Rehab clinics keep asking us for a walking exoskeleton for gait training: a powered frame that an adult with weak or paralysed legs wears to practise walking. We'd build them to order, one clinic at a time, about 60 a year. A clinic shares one between patients, so it has to suit people from 1.60 to 1.85 m tall, up to 100 kg, with hips up to 400 mm wide. A therapist should be able to refit it in ten minutes.

Slow walking is fine: steps up to 400 mm, one every two seconds. The wearer keeps his balance with crutches or a helper behind him, and has the same help getting up from an ordinary chair. It's used indoors on dry, level floors, and must pass an 800 mm clear doorway at any setting. Keep it under 30 kg. Make it a 48 V machine that draws 120 W on average and trains for two hours on a charge. If the power fails or somebody hits stop in mid-step, the standing knee mustn't fold. The helper needs that stop within reach, and must be able to sit the wearer down without power. Gaps at powered joints follow ISO 13854 for fingers.

Parts and labour should stay under €20,000 a set, so don't spend on tooling that 60 sets can't pay back. We have an assembly room and an electronics bench. Subcontractors nearby do casting, welding, moulding, sewing, machining, sheet and tube work, printing, heat treatment and coating.

**Design reasoning**

**What the legs ask for**

A 100 kg wearer has a leg of about 16 kg. Held straight out at the longest setting, with its centre 0.42 m from the hip, it asks 16 × 9.81 × 0.42 = 66 N m. The frame's own 9 kg leg, at about 0.44 m, adds 39, which makes 105 N m for a moment. Walking needs far less: I estimate 38 N m at the hip, still to be measured.

In stance, wearer and frame weigh about 1,250 N. With a 470 mm thigh and a 465 mm shank, a knee bent 13° stands 53 mm off the line from hip to ankle, so it carries 66 N m. In a swing of 1.2 s the knee folds about 50° in 0.6 s, which peaks near 131°/s.

**Which joints get motors**

Hips and knees must be driven. Driven ankles would help push-off, but each drive weighs about 2 kg. Two more would take my 27.5 kg sum past the 30 kg limit, so the ankles are sprung.

**A drive that fits through the door**

The obvious drive puts motor, brake and reducer on one axis. Motor and brake are 46 mm long, and leaving out the belt saves only 16 mm. Each hip would grow by 30 mm, and at the widest setting the levers would pass an 800 mm door with 6 mm a side. I put the motor 100 mm along the thigh instead, joined to the reducer by a toothed belt. The module is then 68 mm wide.

The belt gives 32/20 and the strain-wave set 101 to 1, so 161.6 in all. A 4,000 rpm motor turns the joint at 148°/s. The motor could give more torque than the reducer takes, so the reducer sets the rating: 47 N m continuous and 110 peak.

The output leaves between two 7075 cheeks on a 50 × 80 crossed roller bearing. Two 5 mm dowels, 33 mm apart, carry the torque into the inner cheek: 110 / 0.033 = 3.3 kN each, or 170 MPa in shear. But for its output and stop rings and the hip's cable hood, one module serves all four joints, which keeps the parts list and the spares short.

**When the power goes**

Each motor shaft has a spring-applied brake of 0.6 N m, worth 0.6 × 161.6 = 97 N m at the joint. That holds the standing knee up to a bend of 19° at the longest setting. A release lever stands out through each rear cover, so the helper can fold the legs by hand.

The stop button sits on the helper's right handle. One contact shuts the gate drivers and closes all brakes without software; the other cuts the 48 V supply.

**Hips apart, feet together**

With the drives outside the hips, upright legs would set the feet about 400 mm apart. Leaning the legs in by 7.5° brings that to 165 mm. Long legs would then collide, so there are pins for 5° and 2.5° too, and each sole is pinned at the same angle to lie flat.

The pods slide on pairs of 25 mm tubes, moved by M8 screws that hold themselves. Index pins would be quicker, but a screw can be set with the wearer strapped in. On one leg, with the other leg and the wearer's limb hanging from the frame, each tube sees about 80 N m where it enters the pod: 80 / 0.86 cm³ = 93 MPa, a third of 6061's yield strength. The same case puts 175 N m on the abduction pivot. Its M8 index screw, 28 mm away, takes 6.3 kN, or 171 MPa in shear. Both loads return with every step, so the fatigue of the tubes at the pod's mouth and of the screw's thread has to be worked out. The hip's roller bearing sees 2 × 175 / 0.065 = 5.4 kN from that moment, and little more from the weight, against its 20.9 kN rating.

**Fitting the next patient**

Hip and knee modules lie end to end in the thigh, joined by four 7075 rails. Plain clamps could creep, so levers and knobs carry bushes that drop into seats every 10 mm, from 410 to 470 mm. The shank runs from 335 to 465 mm on one lever whose stud passes right through.

Two 205 mm modules can't make a thigh shorter than 410 mm, and a 1.60 m wearer needs about 0.245 × 1,600 = 392. Taking 9 mm out of each module would crowd the 13 mm of lead room between motor block and drive board. So the drive board must give up the 9 mm instead; its layout, with the motor relay that the check below asks for, has to be worked out. So has a new place for the rails' guide screws, which sit 15 mm from the module's end and would be left with 6. The thigh then runs from 392 to 452 mm.

**Springs at the ankle**

A fork holds two caged springs that press plungers on rollers beside the ankle pin. The disc stack resists leaning forward with 14 N m upright and 3.05 kN × 21 mm = 64 N m at 25°. A coil spring lifts the toes. A screw under each plunger shortens the range or locks the ankle.

**Made sixty at a time**

Even the cheeks come to only 240 of each kind a year, too few for die-casting tools. They are milled from 7075 plate, with pocket corners that a cutter can reach. Bearing seats that must run true are turned or bored in one set-up. Flat covers and spine plates are laser-cut 5052. Pod shells, cuffs and the control hood have double curves, bosses and ribs, so they are printed in PA12 without tools. Straps are webbing and pads are cut foam.

Motors, reducers, bearings, brakes, encoders, buckles and the battery are bought. The flexspline comes with undersize pin holes and is reamed on its own hub; the two stay a pair.

**Power and cables**

A 48 V, 6 Ah pack holds 288 Wh, or 2.4 hours at 120 W. It lies low in the back unit with the boards above it. One harness goes to each leg through a six-pin plug, crosses close to the hip axis and feeds the hip's board. A slack link inside the thigh feeds the knee's and pays out as the thigh lengthens. Nothing electric lies below the knee.

**Building and mending**

The back unit comes first. Each drive module then takes its output ring, its reducer and its motor, in that order. The open hip and knee are joined by their inner rails, plugged together and closed. Shanks and feet follow, and each finished leg hangs on its pod by two screws and a plug, so a clinic can swap a leg. The drives' and back covers, the corset and the trunk's straps go on last.

**Check against the brief**

- 60 a year: met; no piece needs an injection mould or a die-casting tool, and the polyurethane stop pads are cast in a simple mould.
- 1.60 to 1.85 m: missed at the short end. The thigh suits 1.67 m and up; at 1.60 m it is 18 mm too long and the knee axis sits low.
- Hips of 400 mm: to be tested. The drives leave about 440 mm between their clamp knobs at the widest setting, but the corset is 318 mm wide inside its foam, so wide hips have to spread its flanks by 82 mm, or 41 mm each. Even taken as a 135 mm cantilever, a flank of 2 mm ABS does that at 1.5 × 2,200 × 2 × 41 / 135² = 15 MPa, against a strength of about 40, and with 14 N.
- 100 kg: to be tested. A leg held straight out asks 105 N m against the 110 peak, a thin margin on estimated masses. The stance knee's 66 N m is above the reducer's continuous rating, so its life is to be tested.
- 400 mm steps every two seconds: met on speed at 48 V, 131 against 148°/s. Late in a charge the pack's 13 cells in series fall to about 42 V, which could leave only 130°/s; the motor's speed at that voltage must be settled with its maker.
- Chair: missed for a heavy wearer who can't push himself up. The range is met, 110° at hip and knee, if the chair has no arms; the drives are too wide for usual armrests. Rising asks about 200 N m of each knee, nearly twice the peak, so arms and helper do the rest. That can be 90 / 200 × 1,250 = 560 N, too much for a helper to lift. The frame has no strap under the wearer's seat, so a hoist must lift him by a harness with leg loops, worn under the corset; its fit there is to be tested.
- 800 mm door: met at every walking lean, 735 mm over the crank grips at the widest setting. With a leg pinned wide open for getting in, it doesn't pass. The brief says any setting, so that is a miss: unless the buyer allows it, the slot for the hip arm's stop pin must be shortened to rule that setting out.
- 30 kg: to be weighed. The specification says 27.5 kg, which is my sum of the links.
- 48 V, 120 W, two hours: met on paper with a new pack, at 2.4 hours; the average draw is to be tested. Aged to 80% of its capacity, the pack gives 1.9 hours, so it must be replaced at 83% or be a larger one.
- Standing knee after a stop: met up to a 19° bend. The walking poses bend a loaded knee by 13° at most; the controller must hold it to that, and its software isn't in the model yet. Stop in reach: met. Sitting down without power: missed. The helper has to release the brakes one by one while the wearer is held, and a released knee could drop him. With the power off a relay must short each motor's windings to make it sink slowly; how slowly has to be tested. Near the seat a heavy wearer still puts 200 N m on each knee, over the reducer's 110 peak, so his arms or the hoist must take the rest there too.
- ISO 13854: 25 mm is kept behind the fully bent knee; the other gaps are to be tested.
- Ten-minute refit: to be tested. Changing the lean needs keys.
- Dry, level floors: met; the electronics are not sealed against rain.
- €20,000: not costed; parts and labour have to be added up before release. One drive design, unpowered ankles and processes with little tooling serve it.

One more weak spot: if the 1,250 N of wearer and frame moves 70 mm ahead of the ankle, it asks 88 N m, more than the spring gives. A heavy wearer without calf strength needs the stance stop set to 10° or less.

**Still open**

The model that follows has none of these changes yet.

- Holding up its release: relays, hoist harness, the shorter drive board, the guide screws' new place, the fatigue sums for the pods' tubes and index screws, the motor's speed at 42 V, the controller's software, and the cost of parts and labour.
- For the buyer: do the clinics have hoists, and harnesses with leg loops? Must the frame pass a door with a leg pinned wide open?

design.py (build123d, millimetres) builds the pieces and their assembly, and ends with product, the parts list, where each made piece names the folder of its shop programs. Its other words: bodies: what moves as one, the first standing still; joins: how the copies of a body hold; joints: a tree, each at 0 in the pose drawn; stops: copies that meet at the end of a range; couples: gears, screws, belts and cables; followers: pushed along until they touch; springs: their two ends; order: each copy with the way it comes from, and how far; show: about six seconds of the product at work; carries: the load of its use; yearly: how many are made in a year; spec: the ratings, loads, sizes and flows of such a product; drives: what moves each axis; tools: tool points with their payload; balances: it walks, flies, swims or balances; harnesses: wires and cables with their ends, holds and runs, cut to length. Part 1 of 5:

FILE: design.py
import math
from functools import cache

from build123d import *


# ---- Skeleton. LEFT and RIGHT are the wearer's; the wearer faces -y.
LEFT, RIGHT = 1, -1
THIGH, SHANK, ANKLE_HEIGHT = 410, 335, 100
BEAM_BACK, BEAM_UP = 165, 80  # pelvic beam behind and above the hip axes
PIVOT_OUT, PIVOT_DROP, HIP_DROP = 273, 14, 66.5  # abduction pivot from the middle, under the beam, over the hip
ADDUCTION = 7.5
HIP_POSE, KNEE_POSE, ANKLE_POSE = {LEFT: 0, RIGHT: 24}, {LEFT: 10, RIGHT: 48}, 10
HIP_RANGE, KNEE_RANGE, ANKLE_RANGE, ABDUCTION_RANGE = (-25, 110), (0, 110), (-25, 25), (-10, 15)
WIDTH_RANGE, THIGH_TRAVEL, SHANK_TRAVEL, CUFF_RANGE = (-40, 30), 60, 130, (-10, 20)  # for wearers of 1.67 to 1.89 m
LEG_LEANS = (2.5, 5, ADDUCTION)  # hip and sole are pinned at the same one of these; narrow hips and long legs take the smaller
KNEE_LEAD, FINGER_GAP = 8, 25  # the knee's tongue leads the shank, so that a bent knee keeps the finger gap of ISO 13854

# ---- Threads and pins: ISO 261 coarse pitches, ISO 273 medium clearance holes up to M6, closer ones for M8 and M12.
PITCH = {3: 0.5, 4: 0.7, 5: 0.8, 6: 1, 8: 1.25, 12: 1.75}
CLEAR = {3: 3.4, 4: 4.5, 5: 5.5, 6: 6.6, 8: 8.4, 12: 12.2}
DOWEL_TIGHT, DOWEL_FREE, RIVET_HOLE, TAPPING_PILOT = 3.98, 4.02, 4.2, 2.3
LEAD_IN, WASHER, WIDE_WASHER, PIVOT_WASHER = 0.5, 1.6, 1, 2.5

# ---- Drive module: origin on the joint axis at the inner face, x along the thigh, z outward.
MODULE_W, MODULE_R, MODULE_L = 68, 60, THIGH / 2
CHEEK, CHEEK_RIM, CHEEK_BEVEL = 17, 4, 2
HUB_FLOOR, CHEEK_FLOOR, CAP_FLOOR, ROOM_X, GEAR_RIM = 6.5, 3, 2, 64, 11  # floors under the hub, the motor and the outer cap
FLUTE_R, FLUTE_W, FLUTE_DEEP = (30, 47), 5.2, 0.8
BLOCK_TOP = MODULE_W - CHEEK
COVER_T, SKIN_T, FRONT_COVER_X, REAR_COVER_X, COVER_EDGE = 1.5, 1, 12, 63, 14
COVER_LIP_X = (3, 22)
RAIL_Y, RAIL_W, RAIL_T, RAIL_SUNK, RAIL_START = 34, 22, 6, 1, 62
RAIL_PLAY = 0.1  # each rail is relieved where the hip module slides on it; its clamp takes this up
LEVER_X, GUIDE_X, TAIL_X, TICK = 150, 190, 90, 10  # every length is indexed from tick to tick
GUIDE_D, GUIDE_L, GUIDE_PLAY, INDEX_D, INDEX_DEEP, INDEX_HOLE = 8, 10, 0.1, 11, 2.8, 6.2  # ISO 7379 shoulder; seats of the index bushes
RAIL_SCREWS = [(x, y) for x in (LEVER_X, GUIDE_X) for y in (-RAIL_Y, RAIL_Y)]
TAIL_SCREWS = [(TAIL_X, -RAIL_Y), (TAIL_X, RAIL_Y)]
PANEL_X, PANEL_HALF, PANEL_SCREWS = (84, 200), 21.5, [(92, -16), (174, 16)]
PANEL_WINDOW, CABLE_WAY_END, CABLE_WAY_W, THIGH_CLIP_X = (98, 168), 154, 14, 77
CLIP_BORE, CLIP_REACH, CLIP_TAB = 6.5, 10, 2
GROMMET, GROMMET_Z, GROMMET_T = (8, 16, 20), 39.5, 1.5  # bore, hole and flange

# Reducer and output
ROLLER_BORE, ROLLER_OD, ROLLER_Z, ROLLER_PINCH = 50, 80, (10, 23), 0.2  # crossed roller bearing RB 5013; both rings stand proud of their seats
GEAR_RATIO, GEAR_OD, GEAR_PITCH_D, GEAR_PILOT = 100, 85, 63.5, 24  # short strain-wave set, size 25
FLEX_Z, SPLINE_Z, WAVE_WEB = (26, 30), (36, 43), 40
SPLINE_BOLTS, FLEX_BOLTS, HUB_PINS, WAVE_BOLTS = (76, 8, 0), (33, 6, 0), (33, 2, 90), (22, 4, 45)  # circle, count, first angle
HUB_BOLT_R, HUB_ANGLES, STOP_BOLT_R = 20, (30, 150), 43
STOP_ANGLES = {"hip": (20, 75, 115, 150, 205, 235, 290, 330), "knee": (25, 60, 105, 160, 195, 240, 295, 345)}  # a stop ring fits only its own output ring, one way up and at one angle
TONGUE_KEYS, KEY_HOLE = {"hip": (90, 4), "knee": (71, 4)}, (4.2, 6)  # and a dowel lets that ring into its own link only
BEARING_NUT, NUT_PITCH, NUT_RELIEF, NUT_HOLES = (48, 61, 3.2), 0.75, 1.3, (54.5, 4, 45)  # thread, outside and height; holes for a pin spanner
PILOT_PLAY = 0.005  # on the diameter, at each pilot that centres the reducer
HUB_FLANGE, HUB_BORE = 58, 13
SEAT_688, SEAT_6801, ROLLER_SEAT = 15.99, 20.99, 79.99  # N7 seats of the bearings
JOURNAL_688, JOURNAL_6801, ROLLER_JOURNAL, SHAFT_PLAY = 8.005, 12.005, 50.01, 0.2  # k5 journals; end play of the shafts
RING_OD, RING_COLLAR, RING_BORE, RING_Z = 96, 91, 69, (19, 49)
TONGUE_HALF, TONGUE_ROOT, TONGUE_END, TONGUE_LAP, LINK_HALF = 22, 63, 98, 3, 15
TONGUE_SCREWS = [(x, y) for x in (77, 90) for y in (-13, 13)]
POST_X, POST_L = 80, 20
GEAR_COVER_TOP, INPUT_BEARING_Z, SEAL_Z = 47, 44, (49, 52)
STOP_T, STOP_RING_OD, LUG_R, LUG_ANGLE = 3, 93, 55, 20
STOP_X, STOP_HALF, STOP_TOP, STOP_NOSE, STOP_PAD_T = (57.5, 71), 14, 13.5, 6, 5  # the slide's pocket; half the angle of its nose
BAND_R, BAND_Z, BAND_SCREW_ANGLE, BAND_SCREW_Z = 58.5, (18, 50), 45, 29
ENCODER_OD, ENCODER_W, HEAD_ANGLE, HEAD_R, HEAD_Z = 100, 6, -35, 63, (10.5, 16.5)

# Motor, belt and board
MOTOR_X, STATOR_OD, ROTOR_BORE, STACK_Z, LEADS_Z = 100, 60, 33, (29.5, 39.5), 24.5
BLOCK_OD, LEG_R, LEG_W, LEG_ANGLES, DOWEL_R, SHIELD_BOLT_R = 66, 59, 12, (60, 120, 240, 300), 50, 34.5
SHIELD_Z, MOTOR_BEARING_Z = 14, (20.5, 45)
BRAKE_OD, BRAKE_Z, BRAKE_SEAT, BRAKE_BOLTS = 48, (4.5, 18.5), 9.5, (41, 3, 60)
RELEASE_Z, RELEASE_BORE, RELEASE_W, RELEASE_RISER, RELEASE_TIP, RELEASE_SWING = (11, 13), 45.2, 7, 40, 68, 16  # the brake's hand release, behind the thigh
BELT_PITCH, BELT_W, BELT_BACK, MOTOR_TEETH, INPUT_TEETH, PULLEY_Z = 3, 9, 1.2, 20, 32, (52.4, 64)  # HTD 3M
BELT_Z = sum(PULLEY_Z) / 2
IDLER, IDLER_OD, IDLER_Z, IDLER_HOLES, THROW, FLAT = (76, 11), 21, (53.2, 62.4), (25, 6, 0), 1.5, 0.5  # the throw takes up belts of 281.1 to 283.1
DRIVE_BOARD_X, DRIVE_BOARD_HALF, DRIVE_NOTCH, BOARD_T = (146, 199), 48, (158, 10), 1.6
DRIVE_BOARD_SCREWS = [(164, -44), (164, 44), (194.5, -19), (194.5, 19)]
END_PEGS, LINK_TIE, LINK_D = [(199, -53), (199, 53)], (181, -45, 48), 6.4

# ---- Pelvis: x down from the beam's middle, z outward from the wearer's middle.
TUBE_X, TUBE_OD, TUBE_GROUND, TUBE_WALL, TUBE_Z, TUBE_PIN_Z = 31, 25, 24.8, 2.5, (67, 257), 243
SLEEVE_OD, SLEEVE_WALL, SLEEVE_BORE, SLEEVE_HALF, LINER_L, LINER_FLANGE, LINER_SCREW_Z = 32, 2.5, 28, 182, 75, 2, 145
SLEEVE_GROUND, SLEEVE_PIN_R = 31.9, 13.6  # each sleeve is bonded in both rails' H7 bores, and pinned there from front and rear
POD_BLOCK_Z, POD_BLOCK_HALF, POD_BLOCK_DEEP, POD_BLOCK_NECK = (227, 293), 46, 20, 16
LOCK_R, LOCK_ANGLES, SWING_PIN_R, ARM_BOSS = 28, (-28, -8, 12), 15, 6  # the hip arm has one lock thread for each of the leg's leans
POD_SKIN, POD_WALL, POD_SEAM = [(56, 222), (61, 257), (56, 292), (43, 311)], 2.5, 0.8
POD_SCREW_X, POD_SCREW_Z, LID_T, LID_D, LID_SCREW_Y, LID_GLAND = 33, 299, 3, 106, 13, (24, 37)
CRANK_D, CRANK_Z, CRANK_R, CRANK_GRIP, CRANK_POSE = 76, (305.5, 311), 28, 24.5, 35
ROD_L, NUT_Z, NUT_OD, NUT_SCREW_Y, END_PLAY = 270, (81, 98), 14, 10, 0.15
ARM_ANGLE = 26
HANDLE_OD, HANDLE_WALL, HANDLE_FOOT, HANDLE_LOW, HANDLE_BEND, HANDLE_LEAN, HANDLE_HIGH, HANDLE_WIRE_Z = 22, 3, 22, 52, 150, 6, 108, 29
GRIP_OD, GRIP_L, BUTTON_UP, BUTTON_FACE, BUTTON_DEEP, HEAD_SOCKET = 33, 92, 15, 32, 24, 16
HEAD_OD, HEAD_BORE, HEAD_BACK = 34, 28, 15  # the bore takes a 19 mm socket for the button's nut
POINTER_L, POINTER_W, POINTER_T = 85, 20, 2

# ---- Back unit, in the pelvis's own frame: origin between the hips.
SPINE_HALF, SPINE_RAIL_T, SPINE_DEEP, SPINE_Z, PLATE_T = 95, 10, 28, (20, 470), 1.5
SPINE_FRONT, SPINE_REAR, SPINE_SCREW_X = BEAM_BACK - SPINE_DEEP, BEAM_BACK + SPINE_DEEP, SPINE_HALF - SPINE_RAIL_T / 2
CORSET_SCREW_Z, PLATE_SCREW_Z, YOKE_SCREW_Z = (75, 190), (250, 350), 456
HEAD_TOP, HEAD_HALF, HEAD_CORNER, HOOD_DEEP, SHELL_WALL = 600, 76, 22, 62, 2.5
HOOD_SCREWS = [(s * x, z) for s in (-1, 1) for x, z in ((84, 490), (76.5, 540), (62, 590))]
DISPLAY, DISPLAY_Z, DISPLAY_SCREW_X, HOOD_BUTTON, HOOD_JACK = (76, 46), 555, 45, (-45, 498), (45, 498)
HOOD_LUG_Z, HOOD_LUG_T = 466, 10
DISPLAY_DEEP, JACK_DEEP, MOUNT_Z, MOUNT_H = 12, 13, 255, 4
MOUNT_X, MOUNT_Y, RAIL_MOUNTS = SPINE_HALF - 1.5, 172, [(LEFT, 425), (RIGHT, 425), (LEFT, 310)]
BEAM_PLATE_TOP, BEAM_PLATE_SCREW_Z, WING_END, WING_HALF, SADDLE_L = 140, (28, 132), 175, 13, 14
BEAM_WINDOW_HALF, BEAM_WINDOW_Z, BEAM_PLUGS = (28, 21), (42, 66), [(-68, 124), (68, 124)]
BEAM_NOTCH, BEAM_SLOT_X, BEAM_SLOT_Z = (27, 110), (58, 76), 35
BACK_COVER_H, BACK_COVER_DEEP, BACK_COVER_SCREW = 165, 18, 55
FLOOR_T, FLOOR_SCREW_Y, LEG_SOCKET, HANDLE_GLAND = 3, 12, (26, 181), (68, 183)
SOCKET_THREAD, SOCKET_FLANGE, SOCKET_H, PLUG_ELBOW, PLUG_TAIL, PLUG_TURN = 17, 3, 13, 32, 34, 25  # M17 x 1 circular connector between back and leg
BATTERY, BATTERY_Z, BRIDGE_HALF, BRIDGE_FOOT, BRIDGE_SCREW_X, BATTERY_PAD, END_PAD_T = (168, 38, 128), 218, 30, 16, 20, 2, 13
POWER_BOARD, POWER_BOARD_Z, MAIN_BOARD, MAIN_BOARD_Z, BOARD_EDGE, STANDOFF = (150, 76), 344, (150, 64), 426, 5, 10

# ---- Sockets on the boards and the nets on their pins
DRIVE_SOCKETS = {"J1": (194.5, 30), "J2": (194.5, -41), "J3": (153.7, 41), "J4": (151.5, -19), "J5": (151.5, -34), "J6": (161, -14), "J7": (194.5, 9.8), "J8": (194.5, -29)}
POWER_SOCKETS = {"J1": (62, 10), "J2": (42, 31), "J3": (-45, 30), "J4": (58, -22), "J5": (-32, -26), "J6": (32, -26), "J7": (-21, 31), "J8": (-17, -26), "J9": (17, -26)}
MAIN_SOCKETS = {"J1": (-21, -24), "J2": (-12, 26), "J3": (-58, -20)}
LEG_SIGNALS, STOP_LOOPS = {1: "+12V", 3: "RUN", 4: "CANH", 5: "CANL"}, ["STOP_12V", "RUN", "ARM", "ARMED"]
MOTOR_SENSORS, JOINT_SENSOR = ["+3V3", "GND", "ENC_A", "ENC_B", "HALL3", "HALL2", "HALL1"], ["+3V3", "GND", "SSI_CLK", "SSI_DATA"]
MAIN_LINK, DISPLAY_LINK = ["+12V", "GND", "V_BATT", "RUNNING", "ARM", "CANH", "CANL"], ["+3V3", "GND", "TO_DISPLAY", "FROM_DISPLAY"]

# ---- Shank: origin at the knee, x down, z outward.
STRUT_HALF, STRUT_WALL, STRUT_END, STRUT_Z, STRUT_HEAD_Z, STRUT_SHOULDER = 25, 4, 312, (-6, 24), -22, (81, 100)
CHANNEL_HALF, SLIDER_TOP, SLIDER_T, SHANK_LEVER_X = 18, 104, 17, 250
KEEPER_X, KEEPER_FLANK_X, KEEPER_T = SHANK_LEVER_X - 8, 264, 4
KEEPER_SCREWS = [(x, y) for x in (271, 303) for y in (-21.3, 21.3)]
CALF_X, CALF_IN, CALF_BAR_W, CALF_BAR_TIP, CALF_BAR_T, CALF_BAR_BEND, CALF_BAR_SUNK, CALF_BAR_FRONT, CALF_SCREW = 162, 94, 42, 24, 10, 40, 2, 66, 14

# ---- Ankle and foot: origin at the ankle, x down, z outward.
ANKLE_BOSS_R, EAR_TOP, EAR_TIP, PIN_SCREW_ANGLE = 13, -18, 31.5, 66
CAM, CAM_D, CAM_L, CAM_PROUD = (-4, 21.3), 12, 16, 3  # a hardened pin in each of the slider's ears bears on a plunger
BUSH_BORE, BUSH_OD, BUSH_L, BUSH_FLANGE, BUSH_WALL, ANKLE_PIN_L = 12, 14, 9, 20, 1, 36  # ISO 3547 flanged bush
SPRING_Y, SPRING_OD, SPRING_BORE, SPRING_FITTED = 21.5, 27, 28.4, 46
DISC, DISCS, DISC_SEAT = (28, 12.2, 1.5), 21, 1  # EN 16983 discs, 2.25 high when free: 14 N m upright, 37 at 10 degrees and 64 at 25 against leaning forward
SWING_SPRING = (3.2, 6, 57)  # wire, active coils, free length: 3 to 5.6 N m against foot drop
PLUNGER_D, PLUNGER_L, PLUNGER_COLLAR, PLUNGER_TAIL_D = 12, 46.5, 3, 9
PLUNGER_RELIEF = (5.7, 0, 1.5)  # run-out for the grinding wheel at the collar: root radius, from, to
ANKLE_STOP_L, STOP_BOSS_D, STOP_BOSS_H = 25, 11.8, 14  # a stop screw keeps 14 mm of thread when it holds the shank upright
BRACKET_HALF, BRACKET_W, FORK_END, GUIDE_END, BRACKET_END, CAP_T = 39, 35, 15, 24, 73, 10
CAP_SCREWS = [(y, z) for y in (-34, 0, 34) for z in (-12.5, 12.5)]
TILT_X, TILT_PITCH, TILT_FREE, HINGE_OUT, SOLE_LUG_HALF, SOLE_LUG_T, SOLE_LUG_SCREW = 19.5, 11, 20, 66, 13, 8, 8.5
STAY_T, STAY_END, STAY_H, STAY_SCREW_Y, STAY_STRAP_Z = 7, -166, (24, 58), (-56, -100, -140), (32, 15)
SOLE_T, SOLE_HALF, SOLE_Y, TREAD_T, LUG_PITCH = 5, 60, (-212, 72), 8, 40
SOLE_WINDOWS = [(-19, -168), (25, -168), (-19, -108), (25, -108), (-19, -48)]  # under the tread
FOOT_STRAP_Y, FOOT_STRAP_H, STRAP_UNDER = (-72, -152), (112, 76), 22
HEEL_R, HEEL_H, HEEL_FLOOR, HEEL_SEAT, HEEL_SCREW_X, HEEL_TRAVEL = 48, 48, 7.5, 5, 20, 25
HEEL_STEPS = 3  # the heel cup is pinned in steps of one shoe size

# ---- Cuffs and corset.
THIGH_CUFF_R, CALF_CUFF_R, CUFF_H, CUFF_WALL, CUFF_ARC, LINER_T = 82, 68, 100, 4, (-47, 135), 8
THIGH_CUFF_FOOT, CALF_CUFF_FOOT, LIMITER = 90, 79, (6.3, 9, 8)
RIB_T, THIGH_RIB, CALF_RIB = 6, (26, 45, 77, (-28, 12, 22, 32)), (24, 55, 63, (-17, 0, 17))  # a rib's circle: offset, its direction, radius; their levels
THIGH_RELIEF, CALF_RELIEF = ((33, 120), -54), ((28, 128), 25)  # rims are cut away behind the knee, to keep the finger gap at every setting: angles, depth
SIZER_T, SIZER_ARC, TONGUE_ARC = 12, (-4, 135), (268, 312)  # sizing pads for slim limbs; the free end of a strap's pad laps inside the liner
PAD_T, PAD_W, PAD_START, TAPE_T, STRAP_T, STRAP_BEND, STRAP_W, STRAP_Z, STRAP_RIVET = 10, 47, 137, 1, 2, 3, 25, 25, 126
LADDER_RIVET, TEETH_TO_CLOSE = {THIGH_CUFF_R: 321, CALF_CUFF_R: 340}, {THIGH_CUFF_R: 7, CALF_CUFF_R: 11}  # the cuffs close to girths of 400 and 300
BUCKLE_ANGLE, BUCKLE_BASE, BUCKLE_RIVETS, BUCKLE_SLOT, BUCKLE_MOUTH, PAWL_X, EYE_T = 280, 2, (-5, 5), 4.5, 30, 10, 4
LADDER_W, LADDER_T, LADDER_PITCH, LADDER_TOOTH, THIGH_TAIL, CALF_TAIL, LOOP_ANGLE = 20, 3, 4, 1.2, 165, 190, 226  # the tails let the cuffs out to girths of 640 and 495
CORSET_HALF, CORSET_Z, CORSET_T, CORSET_END, CORSET_KNEE, CORSET_FACETS = 170, (30, 215), 2, -39, -56, (92, 80)
BELLY_Z, BELT_LEVELS, WEBBING_W, CHEST_W, BUCKLE_GAP, TAIL_Z = (-15, 205), (68, 160), 38, 20, 40, -65
BELLY_SEAM_Z = (32, 109, 119, 184)
LOCK_BAR, LOCK_LOOP, TAB_ROOT, CORSET_RIVETS, ADJUSTER_Z, ADJUSTER_ALONG = 21, (3.5, 8.5), 60, (-9, 9), 104, 47  # a buckle's locking bar from its middle; half length and height of the webbing round it
YOKE_Z, YOKE_DEEP, BACK_PAD_Z = (442, 470), 50, (262, 440)
SHOULDER_ROOT, SHOULDER_SPLAY, SHOULDER_W, SHOULDER_PAD_T, SHOULDER_REACH, SWIVEL_Z, SWIVEL_BAR, CHEST_Z, CHEST_FRONT = (66, 110), 32, 50, 6, 160, 268, 14, 303, -115


# ======== Places, sketches and features that many pieces share ========
def polar(r, angle, centre=(0, 0)):
    return centre[0] + r * math.cos(math.radians(angle)), centre[1] + r * math.sin(math.radians(angle))


def turned_by(point, angle):
    return (*polar(point[1], angle + 90, polar(point[0], angle)), *point[2:])


def bolt_circle(d, count, first, centre=(0, 0)):
    return [polar(d / 2, first + 360 * k / count, centre) for k in range(count)]


def up(points, z):
    """Places on a face that looks along +z."""
    return [Pos(x, y, z) for x, y in points]


def down(points, z):
    return [Pos(x, y, z) * Rot(180, 0, 0) for x, y in points]


def facing(way, points):
    return [Plane(point, z_dir=way).location for point in points]


def radial(r, angles, levels):
    return [Rot(0, 0, a) * Pos(r, 0, z) * Rot(0, 90, 0) for a in angles for z in levels]


def both_sides(half):
    """A contour that is symmetric about the x axis, from its +y half."""
    return half + [(p[0], -p[1], *p[2:]) for p in reversed(half) if p[1]]


AXIS = [(0, 0)]
UPRIGHT = Plane((0, 0, 0), x_dir=(-1, 0, 0), z_dir=(0, 1, 0))  # seen from behind the wearer


def circles(points, d):
    with BuildSketch() as sketch:
        with Locations(*points):
            Circle(d / 2)
    return sketch.sketch


def rectangle(x0, x1, y0, y1, r=0):
    return contour([(x0, y0, r), (x1, y0, r), (x1, y1, r), (x0, y1, r)])


def slot(a, b, width):
    with BuildSketch() as sketch:
        SlotCenterPoint(((a[0] + b[0]) / 2, (a[1] + b[1]) / 2), b, width)
    return sketch.sketch


def arc_slot(centre, r, angles, width):
    with BuildSketch() as sketch:
        SlotArc(arc_line(r, angles, centre)[0], width)
    return sketch.sketch


def arc_line(r, angles, centre=(0, 0)):
    return [Edge.make_three_point_arc(*(polar(r, a, centre) for a in (angles[0], sum(angles) / 2, angles[1])))]


def line_through(corners, closed=False):
    """Lines and arcs, in order, through corners (x, y) or (x, y, radius)."""
    points, spans, edges = [Vector(*c[:2]) for c in corners], [], []
    for k, (corner, here) in enumerate(zip(corners, points)):
        if len(corner) < 3 or not corner[2]:
            spans.append([here])
            continue
        back, ahead = (points[k - 1] - here).normalized(), (points[(k + 1) % len(points)] - here).normalized()
        half = math.acos(back.dot(ahead)) / 2
        reach = corner[2] / math.tan(half)
        spans.append([here + back * reach, here + (back + ahead).normalized() * (corner[2] / math.sin(half) - corner[2]), here + ahead * reach])
    for span, following in zip(spans, spans[1:] + [spans[0] if closed else None]):
        if len(span) == 3:
            edges.append(Edge.make_three_point_arc(*span))
        if following and (following[0] - span[-1]).length > 1e-6:
            edges.append(Edge.make_line(span[-1], following[0]))
    return edges


def across(half):
    """A line that is symmetric about the wearer's middle, from its +x half."""
    return line_through(half + [(-p[0], *p[1:]) for p in reversed(half)])


def flat_face(edges):
    face = Face(Wire(edges))
    return face if face.normal_at().Z > 0 else -face


def contour(corners):
    return flat_face(line_through(corners, closed=True))


def beside(line, gap):
    """The same run of lines and arcs, gap to its left."""
    rows = [[edge @ t + Vector(0, 0, 1).cross(edge % t) * gap for t in (0, 0.5, 1)] for edge in line]
    return [Edge.make_line(a, c) if edge.geom_type == GeomType.LINE else Edge.make_three_point_arc(a, b, c) for edge, (a, b, c) in zip(line, rows)]


def strip(line, thickness):
    """The section of a sheet or strap whose middle follows line."""
    one, other = beside(line, thickness / 2), beside(line, -thickness / 2)
    return flat_face([*one, Edge.make_line(one[-1] @ 1, other[-1] @ 1), *reversed(other), Edge.make_line(other[0] @ 0, one[0] @ 0)])


def chamfered(profile):
    """A turned profile of (r, z) or (r, z, chamfer), as plain corners."""
    corners = []
    for k, (r, z, *size) in enumerate(profile):
        if not size:
            corners.append((r, z))
        for r1, z1, *_ in (profile[k - 1], profile[(k + 1) % len(profile)]) if size else ():
            share = size[0] / math.hypot(r1 - r, z1 - z)
            corners.append((r + (r1 - r) * share, z + (z1 - z) * share))
    return corners


def pad(sketch, z0, z1, plane=Plane.XY, mode=Mode.ADD):
    extrude(plane.offset(z0) * sketch, amount=z1 - z0, dir=plane.z_dir, mode=mode)


def pocket(sketch, z0, z1, plane=Plane.XY):
    pad(sketch, z0, z1, plane, Mode.SUBTRACT)


def spin(profile, mode=Mode.ADD):
    revolve(Plane.XZ * contour(chamfered(profile)), Axis.Z, mode=mode)


def turned(profile):
    with BuildPart() as part:
        spin(profile)
    return part.part


def ring_profile(bore, outside, z0, z1, edge=0):
    return [(r / 2, z, edge) if edge and r else (r / 2, z) for r, z in ((bore, z0), (outside, z0), (outside, z1), (bore, z1))]


def bush_profile(bore, outside, length, edge):
    return [(bore / 2, 0), (outside / 2, 0, edge), (outside / 2, length, edge), (bore / 2, length)]


def sink(places, steps):
    """Holes down from each place, by steps of (diameter, depth)."""
    tool = Solid.revolve(Plane.XZ * contour([(0, 0), *((d / 2, -z) for d, z in steps), (0, -steps[-1][1])]), 360, Axis.Z)
    add([place * tool for place in places], mode=Mode.SUBTRACT)


def drill(places, d, depth):
    sink(places, [(d, 0), (d, depth)])


def seat(places, d, depth, lead=LEAD_IN):
    sink(places, [(d + 2 * lead, 0), (d, lead), (d, depth)])


def blind_thread(places, d, depth):
    core = round(d - PITCH[d], 1)
    sink(places, [(d, 0), (d, depth), (core, depth), (core, depth + 2 * PITCH[d])])


def countersink(places, d, depth):
    """For an ISO 10642 head."""
    sink(places, [(2.24 * d, 0), (CLEAR[d], (2.24 * d - CLEAR[d]) / 2), (CLEAR[d], depth)])


def counterbore(places, d, head_depth, depth):
    """For an ISO 4762 head."""
    sink(places, [(1.5 * d + 2, 0), (1.5 * d + 2, head_depth), (CLEAR[d], head_depth), (CLEAR[d], depth)])


def sharp_corners(sketch):
    """The vertices at which a sketch's outline kinks."""
    ends = [(edge @ t, edge % t) for edge in sketch.edges() for t in (0, 1)]
    ways = lambda vertex: [way for point, way in ends if (point - Vector(vertex)).length < 1e-4]
    return [v for v in sketch.vertices() if abs(ways(v)[0].dot(ways(v)[1])) < 0.999]


# ======== Drive module: one design for both hips and both knees ========
MOTOR = (MOTOR_X, 0)
LEG_SCREWS = [polar(LEG_R, a, MOTOR) for a in LEG_ANGLES]
LEG_DOWELS = [polar(DOWEL_R, a, MOTOR) for a in LEG_ANGLES[::2]]
SHIELD_SCREWS = [polar(SHIELD_BOLT_R, a) for a in LEG_ANGLES]
HEAD_SCREWS = [turned_by((HEAD_R, y), HEAD_ANGLE) for y in (-5, 5)]
IDLER_SCREW = [(IDLER[0] + THROW, IDLER[1])]
HUB_SCREWS = both_sides([polar(HUB_BOLT_R, a) for a in HUB_ANGLES])


def cover_screws(side, start, y, levels=(CHEEK / 2, MODULE_W - CHEEK / 2)):
    return facing((0, side, 0), [(x, side * y, z) for x in (start + COVER_EDGE, MODULE_L - COVER_EDGE) for z in levels])


def cheek_outline():
    return contour(both_sides([(-MODULE_R, MODULE_R, MODULE_R), (MODULE_L, MODULE_R, 3)]))


def motor_room(near_end, rim):
    """The room in a cheek behind the joint; its rim swells into lands for the motor block and the end wall."""
    r, land, end = MODULE_R - CHEEK_RIM, 39, MODULE_L - 3
    (far, _), (near, _) = LEG_SCREWS[:2]
    return contour(both_sides([*near_end, (ROOM_X, land, 4), (near + 10, land, 4), (near + 10, MODULE_R - rim, 4.5),
                               (far - 10, r, 4.5), (far - 10, land, 4), (far + 1, land, 4), (far + 7, r, 4.5),
                               (end - 7, r, 3.5), (end - 7, 49, 3), (end, 49, 3.5)]))


def flutes(angles):
    return Sketch([slot(*(polar(r, a) for r in FLUTE_R), FLUTE_W) for a in angles])


def cheek_fixings(outer, inner, face, level, way):
    """Grooves and holes that both cheeks have. outer and inner place holes on the two faces; way points into the cheek."""
    for y in (-RAIL_Y, RAIL_Y):
        pocket(rectangle(RAIL_START - 2, MODULE_L + 10, y - RAIL_W / 2 - 0.05, y + RAIL_W / 2 + 0.05, 7), face, face + way * RAIL_SUNK)
    pocket(rectangle(*PANEL_WINDOW, 4 - PANEL_HALF, PANEL_HALF - 4, 8), face, face + way * CHEEK_FLOOR)
    countersink(outer(LEG_SCREWS, face), 5, CHEEK)
    drill(outer(RAIL_SCREWS, face), 6, CHEEK)
    drill(outer(RAIL_SCREWS[2:], face), GUIDE_D + GUIDE_PLAY, RAIL_SUNK + GUIDE_L - RAIL_T - GUIDE_PLAY)
    drill(outer(TAIL_SCREWS, face), 4, CHEEK)
    drill(outer(PANEL_SCREWS, face), 3, CHEEK)
    seat(inner(LEG_DOWELS, face + way * CHEEK), DOWEL_FREE, 7, 0.3)
    drill(inner(END_PEGS, face + way * CHEEK), 4.2, 5)
    for side in (-1, 1):
        drill(cover_screws(side, FRONT_COVER_X, MODULE_R, [level])[1:], 3, CHEEK_RIM + 1.5)
        blind_thread([cover_screws(side, start, MODULE_R, [level])[0] for start in (FRONT_COVER_X, REAR_COVER_X)], 3, CHEEK_RIM + 2)


@cache
def make_gear_cheek():
    """A thick floor, solid corners and tapered rims take the leg's sideways moment from the hub to the motor block."""
    pads = STOP_HALF + STOP_PAD_T
    with BuildPart() as cheek:
        pad(cheek_outline(), 0, CHEEK)
        chamfer(cheek.edges().group_by(Axis.Z)[0], CHEEK_BEVEL)
        pocket(circles(AXIS, 2 * (MODULE_R - CHEEK_RIM)), HUB_FLOOR, CHEEK)
        pocket(circles(AXIS, 2 * STOP_BOLT_R + 7) - circles(AXIS, 2 * STOP_BOLT_R - 7), HUB_FLOOR - 1.5, HUB_FLOOR)  # way of the stop ring's screw heads
        pocket(arc_slot((0, 0), STOP_BOLT_R, (122, 238), 24), CHEEK_FLOOR, HUB_FLOOR)
        pocket(motor_room([(STOP_X[1] + 2.5, pads + 5, 3), (ROOM_X, pads + 5, 3.5)], GEAR_RIM), CHEEK_FLOOR, CHEEK)
        pocket(rectangle(40, 80, -pads - 9, pads + 9), STOP_TOP, CHEEK)
        pocket(rectangle(*STOP_X, -pads, pads, 3.2), CHEEK_FLOOR, CHEEK)
        pocket(rectangle(50, 60, -9.5, 9.5), HUB_FLOOR, CHEEK)
        pocket(Rot(0, 0, HEAD_ANGLE) * rectangle(45, HEAD_R + 15, -10, 10, 3.2), HEAD_Z[0], CHEEK)
        pad(circles(RAIL_SCREWS, 12) + circles(TAIL_SCREWS, 9), CHEEK_FLOOR, HEAD_Z[0])
        pad(circles(RAIL_SCREWS[2:], 12), CHEEK_FLOOR, STOP_TOP)
        pad(circles(DRIVE_BOARD_SCREWS[:2], 7), CHEEK_FLOOR, CHEEK)
        for x, y in DRIVE_BOARD_SCREWS[2:]:
            pad(Pos(Y=y) * contour(both_sides([(x - 3.5, 3.5, 3), (MODULE_L - 3, 3.5, 3.5), (MODULE_L - 3, 8), (MODULE_L - 1, 8)])), CHEEK_FLOOR, CHEEK)
        cheek_fixings(down, up, 0, CHEEK / 2, 1)
        pocket(flutes([180]), 0, FLUTE_DEEP)
        seat(up(AXIS, HUB_FLOOR), GEAR_PILOT, HUB_FLOOR)
        seat(up(bolt_circle(*HUB_PINS), HUB_FLOOR), 5.02, HUB_FLOOR, 0.3)
        countersink(down(HUB_SCREWS, 0), 6, HUB_FLOOR)
        blind_thread(up(DRIVE_BOARD_SCREWS, CHEEK), 3, 8)
        blind_thread(up(HEAD_SCREWS, HEAD_Z[0]), 3, 7)
        drill(down([(THIGH_CLIP_X, CLIP_REACH)], 0), 4, CHEEK_FLOOR)
    return cheek.part


@cache
def make_belt_cheek():
    """A rib on each side of the belt's way keeps fingers out."""
    r = MODULE_R - CHEEK_RIM
    with BuildPart() as cheek:
        pad(cheek_outline(), BLOCK_TOP, MODULE_W)
        chamfer(cheek.edges().group_by(Axis.Z)[-1], CHEEK_BEVEL)
        pocket(circles(AXIS, 2 * r + 2), BLOCK_TOP, MODULE_W - CAP_FLOOR)
        pocket(motor_room([(45, 22), (ROOM_X - 5, 22, 2)], CHEEK_RIM), BLOCK_TOP, MODULE_W - CHEEK_FLOOR)
        for side in (-1, 1):
            pocket(contour([(x, side * y, 3.2) for x, y in ((31, r), (ROOM_X - 1, r), (ROOM_X - 7, 24), (31, r - 5))]), BLOCK_TOP, MODULE_W - CHEEK_FLOOR)
        pad(circles(RAIL_SCREWS, 12) + circles(TAIL_SCREWS, 9), MODULE_W - 13, MODULE_W - CHEEK_FLOOR)
        cheek_fixings(up, down, MODULE_W, MODULE_W - CHEEK / 2, -1)
        pocket(flutes(range(0, 360, 60)), MODULE_W - FLUTE_DEEP, MODULE_W)
        drill(up(AXIS, MODULE_W), HUB_BORE, CAP_FLOOR)
    return cheek.part


@cache
def make_stop_slide():
    """The stop ring's lugs meet its nose, and it spreads their force over a pad at each end."""
    near, far = STOP_X[0] + 0.05, STOP_X[1] - 0.05
    flank = lambda x, r=0: (x, x * math.tan(math.radians(STOP_NOSE)), r)
    with BuildPart() as slide:
        pad(contour(both_sides([flank(RING_OD / 2 + 0.4), flank(near, 1.6), (near, STOP_HALF), (far, STOP_HALF)])), HUB_FLOOR + 0.2, STOP_TOP)
        pad(rectangle(near, far, -STOP_HALF, STOP_HALF), CHEEK_FLOOR, STOP_TOP)
        pocket(rectangle(40, ENCODER_OD / 2 + 0.6, -10, 10), HEAD_Z[0] - 0.3, STOP_TOP)
    return slide.part


@cache
def make_stop_pad():
    """Cast polyurethane, 90 Shore A."""
    half = (STOP_X[1] - STOP_X[0]) / 2
    with BuildPart() as cushion:
        pad(contour([(-half, STOP_HALF), (half, STOP_HALF), (half, STOP_HALF + STOP_PAD_T, 3.2), (-half, STOP_HALF + STOP_PAD_T, 3.2)]), CHEEK_FLOOR, STOP_TOP - 0.5)
    return cushion.part


@cache
def make_motor_block():
    with BuildPart() as block:
        with BuildSketch(Plane.XY.offset(CHEEK)) as star:
            add(circles([MOTOR], BLOCK_OD))
            for tip in LEG_SCREWS:
                add(slot(MOTOR, tip, LEG_W))
            fillet(sharp_corners(star.sketch_local), 7)
        extrude(amount=BLOCK_TOP - CHEEK)
        seat(down([MOTOR], CHEEK), STATOR_OD + 0.05, STACK_Z[1] - CHEEK)  # bonded stator
        drill(down([MOTOR], STACK_Z[1]), STATOR_OD - 2, MOTOR_BEARING_Z[1] - STACK_Z[1])
        seat(down([MOTOR], MOTOR_BEARING_Z[1]), SEAT_688, 5)
        drill(up([MOTOR], BLOCK_TOP), HUB_BORE, 2)
        pocket(rectangle(MOTOR_X + 20, MOTOR_X + 40, -8, 8), CHEEK, LEADS_Z + 3.5)  # way out for the leads
        pocket(arc_slot(MOTOR, 20, (-165, 113), 16), MOTOR_BEARING_Z[1], BLOCK_TOP - 2)
        drill(up([polar(42, a, MOTOR) for a in LEG_ANGLES] + [polar(DOWEL_R + 1, a, MOTOR) for a in LEG_ANGLES[1::2]], BLOCK_TOP), 7.5, MODULE_W)  # lightening
        for places, z in ((down, CHEEK), (up, BLOCK_TOP)):
            blind_thread(places(LEG_SCREWS, z), 5, 10)
            seat(places(LEG_DOWELS, z), DOWEL_TIGHT, 7, 0.3)
        blind_thread([Pos(*MOTOR) * place for place in down(SHIELD_SCREWS, CHEEK)], 3, 7)
        drill(up(IDLER_SCREW, BLOCK_TOP), 4, 7)
    return block.part


HUB_SHOULDER, HUB_PILOT_R = ROLLER_Z[1] - ROLLER_PINCH - NUT_RELIEF, (GEAR_PILOT - PILOT_PLAY) / 2
HUB_RELIEF = (BEARING_NUT[0] / 2 - 0.6, HUB_SHOULDER, HUB_SHOULDER + NUT_RELIEF)  # root radius, from, to
HUB_PROFILE = [(HUB_BORE / 2, 0, 0.5), (GEAR_PILOT / 2 - 0.01, 0, 0.5), (GEAR_PILOT / 2 - 0.01, HUB_FLOOR), (HUB_FLANGE / 2, HUB_FLOOR, 0.3), (HUB_FLANGE / 2, ROLLER_Z[0], 0.3),
               (ROLLER_JOURNAL / 2, ROLLER_Z[0]), (ROLLER_JOURNAL / 2, HUB_SHOULDER, 0.5), (BEARING_NUT[0] / 2, HUB_SHOULDER), (BEARING_NUT[0] / 2, FLEX_Z[0], 0.3),
               (HUB_PILOT_R, FLEX_Z[0]), (HUB_PILOT_R, FLEX_Z[1], 0.5), (SEAT_688 / 2, FLEX_Z[1], 0.5), (SEAT_688 / 2, FLEX_Z[1] - 5), (HUB_BORE / 2, FLEX_Z[1] - 5)]


@cache
def make_hub():
    """The flexspline lies on its turned face. Two dowels pass right through it, and carry the joint's torque to the cheek."""
    with BuildPart() as hub:
        spin(HUB_PROFILE)
        spin(ring_profile(2 * HUB_RELIEF[0], ROLLER_BORE, *HUB_RELIEF[1:]), Mode.SUBTRACT)
        blind_thread(down(HUB_SCREWS, HUB_FLOOR), 6, 11)
        blind_thread(up(bolt_circle(*FLEX_BOLTS), FLEX_Z[0]), 5, 14)
        drill(up(bolt_circle(*HUB_PINS), FLEX_Z[0]), 4.98, FLEX_Z[0] - HUB_FLOOR)
    return hub.part


NUT_TOP = ROLLER_Z[1] + BEARING_NUT[2]


@cache
def make_bearing_nut():
    """Clamps the output bearing's inner ring on the hub."""
    with BuildPart() as nut:
        spin(ring_profile(*BEARING_NUT[:2], ROLLER_Z[1], NUT_TOP))
        drill(up(bolt_circle(*NUT_HOLES), NUT_TOP), 2.6, BEARING_NUT[2])
    return nut.part


def stop_screws(kind, side=LEFT):
    return [polar(STOP_BOLT_R, side * a) for a in STOP_ANGLES[kind]]


def output_ring(kind):
    half, foot = TONGUE_HALF - 0.02, ROLLER_Z[0] + ROLLER_PINCH
    with BuildPart() as ring:
        for d, top in ((RING_OD, SPLINE_Z[0]), (RING_COLLAR, RING_Z[1])):
            with BuildSketch(Plane.XY.offset(RING_Z[0])) as plan:
                Circle(d / 2)
                add(rectangle(0, TONGUE_END, -half, half, 7))
                fillet(sharp_corners(plan.sketch_local), 7)
            extrude(amount=top - RING_Z[0])
        pad(circles(AXIS, RING_OD), foot, RING_Z[0])
        pocket(rectangle(TONGUE_ROOT, TONGUE_END + 1, -30, 30), MODULE_W / 2 + TONGUE_LAP, RING_Z[1])
        drill(up(AXIS, RING_Z[1]), RING_BORE, RING_Z[1])
        seat(up(AXIS, RING_Z[1]), GEAR_OD + 0.01, RING_Z[1] - SPLINE_Z[0], 1)  # circular spline, H6
        seat(down(AXIS, foot), ROLLER_SEAT, ROLLER_Z[1] - foot)
        pocket(Sketch([Rot(0, 0, 45 * k + 22.5) * rectangle(20, GEAR_OD / 2 - 0.8, -10.5, 10.5, 6.5) for k in range(SPLINE_BOLTS[1])]), ROLLER_Z[1] + 3, SPLINE_Z[0])
        blind_thread(up(bolt_circle(*SPLINE_BOLTS), SPLINE_Z[0]), 3, 10)
        blind_thread(down(stop_screws(kind), foot), 3, 8.5)
        seat(up([TONGUE_KEYS[kind]], MODULE_W / 2 + TONGUE_LAP), DOWEL_TIGHT, 7, 0.3)
        drill(up([(55, -6), (55, 6)], RING_Z[1]), 9, RING_Z[1])  # lightening
        counterbore(down(TONGUE_SCREWS, RING_Z[0]), 6, 9, 20)
        blind_thread(down([(POST_X, 0)], RING_Z[0]), 4, 9.5)
        blind_thread(radial(RING_OD / 2, (-BAND_SCREW_ANGLE, BAND_SCREW_ANGLE), [BAND_SCREW_Z]), 3, 5.5)
    return ring.part


@cache
def make_left_hip_output_ring():
    return output_ring("hip")


@cache
def make_right_hip_output_ring():
    return mirror(make_left_hip_output_ring(), Plane.XZ)


@cache
def make_left_knee_output_ring():
    return output_ring("knee")


@cache
def make_right_knee_output_ring():
    return mirror(make_left_knee_output_ring(), Plane.XZ)


def stop_ring(kind, sweep):
    """Clamps the output bearing. The stop slide's nose runs between its two lugs, over the angles of sweep."""
    with BuildPart() as ring:
        with BuildSketch():
            for a in (sweep[0] - STOP_NOSE - LUG_ANGLE, sweep[1] + STOP_NOSE):
                add(contour([(0, 0), polar(2 * LUG_R, a), polar(2 * LUG_R, a + LUG_ANGLE)]))
            Circle(LUG_R, mode=Mode.INTERSECT)
            Circle(STOP_RING_OD / 2)
            Circle(RING_BORE / 2 + 2, mode=Mode.SUBTRACT)
        extrude(amount=STOP_T / 2, both=True)
        drill(up(stop_screws(kind), STOP_T / 2), CLEAR[3], STOP_T)
    return ring.part


@cache
def make_hip_stop_ring():
    return stop_ring("hip", [-90 - ARM_ANGLE - a for a in reversed(HIP_RANGE)])


@cache
def make_knee_stop_ring():
    return stop_ring("knee", [180 + KNEE_LEAD - a for a in reversed(KNEE_RANGE)])


@cache
def make_guard_band():
    inside, web = RING_OD / 2 + 0.1, (BAND_SCREW_Z - 5, BAND_SCREW_Z + 5)
    with BuildPart() as band:
        spin([(inside, web[0]), (BAND_R - 2, web[0]), (BAND_R - 2, BAND_Z[0]), (BAND_R, BAND_Z[0], 0.5), (BAND_R, BAND_Z[1], 0.5), (BAND_R - 2, BAND_Z[1]), (BAND_R - 2, web[1]), (inside, web[1])])
        pocket(contour(both_sides([(36, 32), (47, TONGUE_HALF + 0.4), (MODULE_R, TONGUE_HALF + 0.4)])), *BAND_Z)
        counterbore(radial(BAND_R, (-BAND_SCREW_ANGLE, BAND_SCREW_ANGLE), [BAND_SCREW_Z]), 3, 5, 12)
    return band.part


O_RING_GROOVE = (GEAR_OD / 2 - 0.8, SPLINE_Z[1] + 1.2, SPLINE_Z[1] + 2.7)  # root radius, from, to
GEAR_COVER_PROFILE = [(SEAT_6801 / 2, INPUT_BEARING_Z, 0.3), (33, INPUT_BEARING_Z), (33, SPLINE_Z[1]), (GEAR_OD / 2, SPLINE_Z[1], 0.3), (GEAR_OD / 2, GEAR_COVER_TOP, 0.3),
                      (14, GEAR_COVER_TOP), (14, SEAL_Z[1], 0.5), (9, SEAL_Z[1], 0.3), (9, SEAL_Z[0]), (SEAT_6801 / 2, SEAL_Z[0])]


@cache
def make_gear_cover():
    with BuildPart() as cover:
        spin(GEAR_COVER_PROFILE)
        spin(ring_profile(2 * O_RING_GROOVE[0], GEAR_OD + 2, *O_RING_GROOVE[1:]), Mode.SUBTRACT)
        drill(up(bolt_circle(*SPLINE_BOLTS), GEAR_COVER_TOP), CLEAR[3], 4)
    return cover.part


INPUT_SHAFT_PROFILE = [(0, FLEX_Z[1] - 5), (JOURNAL_688 / 2, FLEX_Z[1] - 5, 0.4), (JOURNAL_688 / 2, FLEX_Z[1]), (5, FLEX_Z[1]), (5, SPLINE_Z[0]), (7 - PILOT_PLAY / 2, SPLINE_Z[0], 0.4), (7 - PILOT_PLAY / 2, WAVE_WEB),
                       (14.5, WAVE_WEB, 0.2), (14.5, WAVE_WEB + 2, 0.2), (7, WAVE_WEB + 2), (7, INPUT_BEARING_Z - SHAFT_PLAY), (JOURNAL_6801 / 2, INPUT_BEARING_Z - SHAFT_PLAY),
                       (JOURNAL_6801 / 2, PULLEY_Z[0], 0.3), (4.99, PULLEY_Z[0]), (4.99, PULLEY_Z[1], 0.4), (0, PULLEY_Z[1])]


@cache
def make_input_shaft():
    with BuildPart() as shaft:
        spin(INPUT_SHAFT_PROFILE)
        drill(up(bolt_circle(*WAVE_BOLTS), WAVE_WEB + 2), CLEAR[3], 2)
        pocket(rectangle(5 - FLAT, 6, -5, 5), BELT_Z - 3, PULLEY_Z[1])  # flat for the pulley's set screw
    return shaft.part

MOTOR_SHAFT_PROFILE = [(0, 10), (2.99, 10, 0.4), (2.99, MOTOR_BEARING_Z[0] - 1), (JOURNAL_688 / 2, MOTOR_BEARING_Z[0] - 1, 0.4), (JOURNAL_688 / 2, MOTOR_BEARING_Z[0] + 5), (5, MOTOR_BEARING_Z[0] + 5),
                       (5, STACK_Z[0] - 3), (ROTOR_BORE / 2 - 0.02, STACK_Z[0] - 3, 0.5), (ROTOR_BORE / 2 - 0.02, STACK_Z[1]), (18, STACK_Z[1]), (18, STACK_Z[1] + 1.5, 0.3), (5, STACK_Z[1] + 1.5),
                       (5, MOTOR_BEARING_Z[1] - SHAFT_PLAY), (JOURNAL_688 / 2, MOTOR_BEARING_Z[1] - SHAFT_PLAY), (JOURNAL_688 / 2, PULLEY_Z[1], 0.4), (0, PULLEY_Z[1])]


@cache
def make_motor_shaft():
    with BuildPart() as shaft:
        spin(MOTOR_SHAFT_PROFILE)
        pocket(rectangle(4 - FLAT, 5, -5, 5), BELT_Z - 3, PULLEY_Z[1])  # flat for the pulley's set screw
        pocket(rectangle(3 - FLAT, 4, -4, 4), 10, BRAKE_Z[1])  # flat that drives the brake disc
        drill(up(bolt_circle(21, 6, 0), STACK_Z[1] + 1.5), 9, 15)  # lightening
    return shaft.part


SHIELD_PROFILE = [(HUB_BORE / 2, BRAKE_Z[1]), (BRAKE_OD / 2 + 0.1, BRAKE_Z[1]), (BRAKE_OD / 2 + 0.1, SHIELD_Z, 0.5), (SHIELD_BOLT_R + 4, SHIELD_Z, 0.3), (SHIELD_BOLT_R + 4, CHEEK, 0.3), (STATOR_OD / 2, CHEEK),
                  (STATOR_OD / 2, 22, 0.5), (11, 22), (11, MOTOR_BEARING_Z[0] + 5, 0.3), (SEAT_688 / 2, MOTOR_BEARING_Z[0] + 5, 0.3), (SEAT_688 / 2, MOTOR_BEARING_Z[0]), (HUB_BORE / 2, MOTOR_BEARING_Z[0])]


@cache
def make_motor_shield():
    with BuildPart() as shield:
        spin(SHIELD_PROFILE)
        drill(down(SHIELD_SCREWS, SHIELD_Z), CLEAR[3], 3)
        drill(down(bolt_circle(*BRAKE_BOLTS), BRAKE_Z[1]), 3, 4)
    return shield.part


ECCENTRIC_PROFILE = [(0, BLOCK_TOP), (IDLER_HOLES[0] / 2 + 2.5, BLOCK_TOP, 0.2), (IDLER_HOLES[0] / 2 + 2.5, BLOCK_TOP + 1.1), (7.4, BLOCK_TOP + 1.1), (7.4, IDLER_Z[0], 0.2),
                     (JOURNAL_6801 / 2, IDLER_Z[0]), (JOURNAL_6801 / 2, IDLER_Z[1], 0.3), (0, IDLER_Z[1])]


@cache
def make_idler_eccentric():
    with BuildPart() as eccentric:
        spin(ECCENTRIC_PROFILE)
        drill(up([(THROW, 0)], IDLER_Z[1]), 4.2, 12)
        drill(up(bolt_circle(*IDLER_HOLES), IDLER_Z[0]), 3.1, 3)  # a 3 mm pin, put in from above beside the bearings, turns and holds it
    return eccentric.part


@cache
def make_front_cover():
    with BuildPart() as cover:
        pad(rectangle(FRONT_COVER_X, MODULE_L - 0.6, 1 - MODULE_W / 2, MODULE_W / 2 - 1, 2), 0, SKIN_T)
        drill(up([(x, y) for x in (FRONT_COVER_X + COVER_EDGE, MODULE_L - COVER_EDGE) for y in (-BLOCK_TOP / 2, BLOCK_TOP / 2)], SKIN_T), CLEAR[3], SKIN_T)
    return cover.part


@cache
def make_cover_lip():
    """Lies between the cheeks under the front cover's end, and shuts the gap to the guard band."""
    with BuildPart() as lip:
        pad(rectangle(*COVER_LIP_X, CHEEK + 0.5 - MODULE_W / 2, MODULE_W / 2 - CHEEK - 0.5, 1), -SKIN_T, 0)
    return lip.part


def rear_cover_line():
    """The lip lies a finger's gap from the head of a fully bent shank."""
    heading, y = 180 + KNEE_LEAD - KNEE_RANGE[1], MODULE_R + SKIN_T / 2
    dx, dy = polar(1, heading)
    bend = ((STRUT_HALF + FINGER_GAP + SKIN_T / 2 + y * dx) / dy, y)
    return line_through([(MODULE_L - 0.6, y), (*bend, 1.5 * SKIN_T), (*polar(-27, heading, bend), 1.5 * SKIN_T), polar(BAND_R + 1, 25)])


@cache
def make_rear_cover():
    """Its lip reaches in to the guard band and shuts the motor's room."""
    with BuildPart() as cover:
        pad(strip(rear_cover_line(), SKIN_T), 1 - MODULE_W / 2, MODULE_W / 2 - 1)
        for side in (-1, 1):
            pocket(rectangle(0, REAR_COVER_X + 6, 0, 2 * MODULE_R), side * (MODULE_W / 2 - CHEEK - 1), side * MODULE_W)
        drill(cover_screws(1, REAR_COVER_X, MODULE_R + SKIN_T, (-BLOCK_TOP / 2, BLOCK_TOP / 2)), CLEAR[3], SKIN_T)
        pocket(slot((MOTOR_X - 14, 0), (MOTOR_X + 14, 0), 3.2), -MODULE_R - SKIN_T, -MODULE_R, Plane.XZ)  # for the brake's hand release
    return cover.part


@cache
def make_side_panel():
    with BuildPart() as panel:
        pad(rectangle(*PANEL_X, -PANEL_HALF, PANEL_HALF, 6), 0, SKIN_T)
        drill(up(PANEL_SCREWS, SKIN_T), CLEAR[3], SKIN_T)
    return panel.part


@cache
def make_cable_hood():
    half = CABLE_WAY_W / 2
    with BuildPart() as hood:
        pad(rectangle(*PANEL_X, -PANEL_HALF, PANEL_HALF, 6), -COVER_T, 0)
        pad(contour([(PANEL_X[0], 0), (PANEL_X[0], -12), (CABLE_WAY_END - 18, -12, 30), (CABLE_WAY_END + 8, 0)]), -half - 2, half + 2, Plane.XZ)
        pocket(contour([(PANEL_X[0], 0), (PANEL_X[0], -10), (CABLE_WAY_END - 19, -10, 28), (CABLE_WAY_END, 0)]), -half, half, Plane.XZ)
        drill(up(PANEL_SCREWS, 0), CLEAR[3], COVER_T)
    return hood.part


GROMMET_SEAT = facing((1, 0, 0), [(MODULE_L - 0.5, 0, GROMMET_Z)])


@cache
def make_end_wall():
    """Shuts the module; the thigh link slides through its grommet."""
    x, y, z = LINK_TIE
    with BuildPart() as wall:
        pad(contour(both_sides([(MODULE_L - 3, 50), (MODULE_L - 10, 50), (MODULE_L - 10, MODULE_R - 0.5), (MODULE_L - 0.5, MODULE_R - 0.5, 2.5)])), CHEEK, BLOCK_TOP)
        pad(rectangle(x - 4, MODULE_L - 9, y - LINK_D / 2 - 5, y - LINK_D / 2, 1), z - 3, BLOCK_TOP)  # the link is tied to this bar
        pad(circles(END_PEGS, 3.9), CHEEK - 4, BLOCK_TOP + 4)
        chamfer(wall.edges().group_by(Axis.Z)[0] + wall.edges().group_by(Axis.Z)[-1], 0.5)
        sink(GROMMET_SEAT, [(GROMMET[2] + 0.6, 0), (GROMMET[2] + 0.6, 1), (GROMMET[1], 1), (GROMMET[1], 4)])
    return wall.part


DRIVE_BOARD_OUTLINE = both_sides([(*DRIVE_NOTCH, 3), (DRIVE_BOARD_X[0], DRIVE_NOTCH[1], 2), (DRIVE_BOARD_X[0], DRIVE_BOARD_HALF, 2), (DRIVE_BOARD_X[1], DRIVE_BOARD_HALF, 2)])


def bare_board(outline, screws):
    with BuildPart() as board:
        pad(contour(outline), 0, BOARD_T)
        drill(up(screws, BOARD_T), 3.2, BOARD_T)
    return board.part


@cache
def make_drive_board():
    return bare_board(DRIVE_BOARD_OUTLINE, DRIVE_BOARD_SCREWS)


RAIL_TICKS = [((x, side * (RAIL_W / 2 - 4)), (x, side * (RAIL_W / 2 - 1.5))) for x in range(LEVER_X - THIGH_TRAVEL, LEVER_X + 1, TICK) for side in (-1, 1)]
TICK_W, TICK_DEEP = 1, 0.3


@cache
def make_thigh_rail():
    """Screwed to the knee module; x counts from the hip axis at the shortest setting."""
    with BuildPart() as rail:
        pad(rectangle(RAIL_START, THIGH - RAIL_START, -RAIL_W / 2, RAIL_W / 2, 8), 0, RAIL_T)
        pocket(rectangle(0, MODULE_L + 2, -RAIL_W, RAIL_W), 0, RAIL_PLAY)
        pocket(slot((LEVER_X - THIGH_TRAVEL + 1, 0), (GUIDE_X + 1, 0), GUIDE_D + GUIDE_PLAY), 0, RAIL_T)
        pocket(circles([(x, 0) for x in range(LEVER_X - THIGH_TRAVEL, LEVER_X + 1, TICK)], INDEX_D), RAIL_T - INDEX_DEEP, RAIL_T)
        drill(up([(THIGH - x, 0) for x in (LEVER_X, GUIDE_X)], RAIL_T), CLEAR[6], RAIL_T)
        drill(up([(THIGH - TAIL_X, 0)], RAIL_T), CLEAR[4], RAIL_T)
        pocket(slot((THIGH - LEVER_X + 20, 0), (THIGH - TAIL_X - 15, 0), 13), 2, RAIL_T)
        for ends in RAIL_TICKS:
            pocket(slot(*ends, TICK_W), RAIL_T - TICK_DEEP, RAIL_T)
    return rail.part


INDEX_BUSH_PROFILE = [(0, 0.3 - INDEX_DEEP), (INDEX_D / 2 - 0.05, 0.3 - INDEX_DEEP, 0.3), (INDEX_D / 2 - 0.05, 0), (7.5, 0), (7.5, WASHER, 0.3), (0, WASHER)]


@cache
def make_index_bush():
    """Bonded on the stud of a lever or knob: three turns lift it out of its seat in the rail."""
    with BuildPart() as bush:
        spin(INDEX_BUSH_PROFILE)
        drill(up(AXIS, WASHER), 6, WASHER + INDEX_DEEP)
    return bush.part


# ======== Shank, ankle and foot ========
def on_tongue(*point):
    return turned_by(point, -KNEE_LEAD)
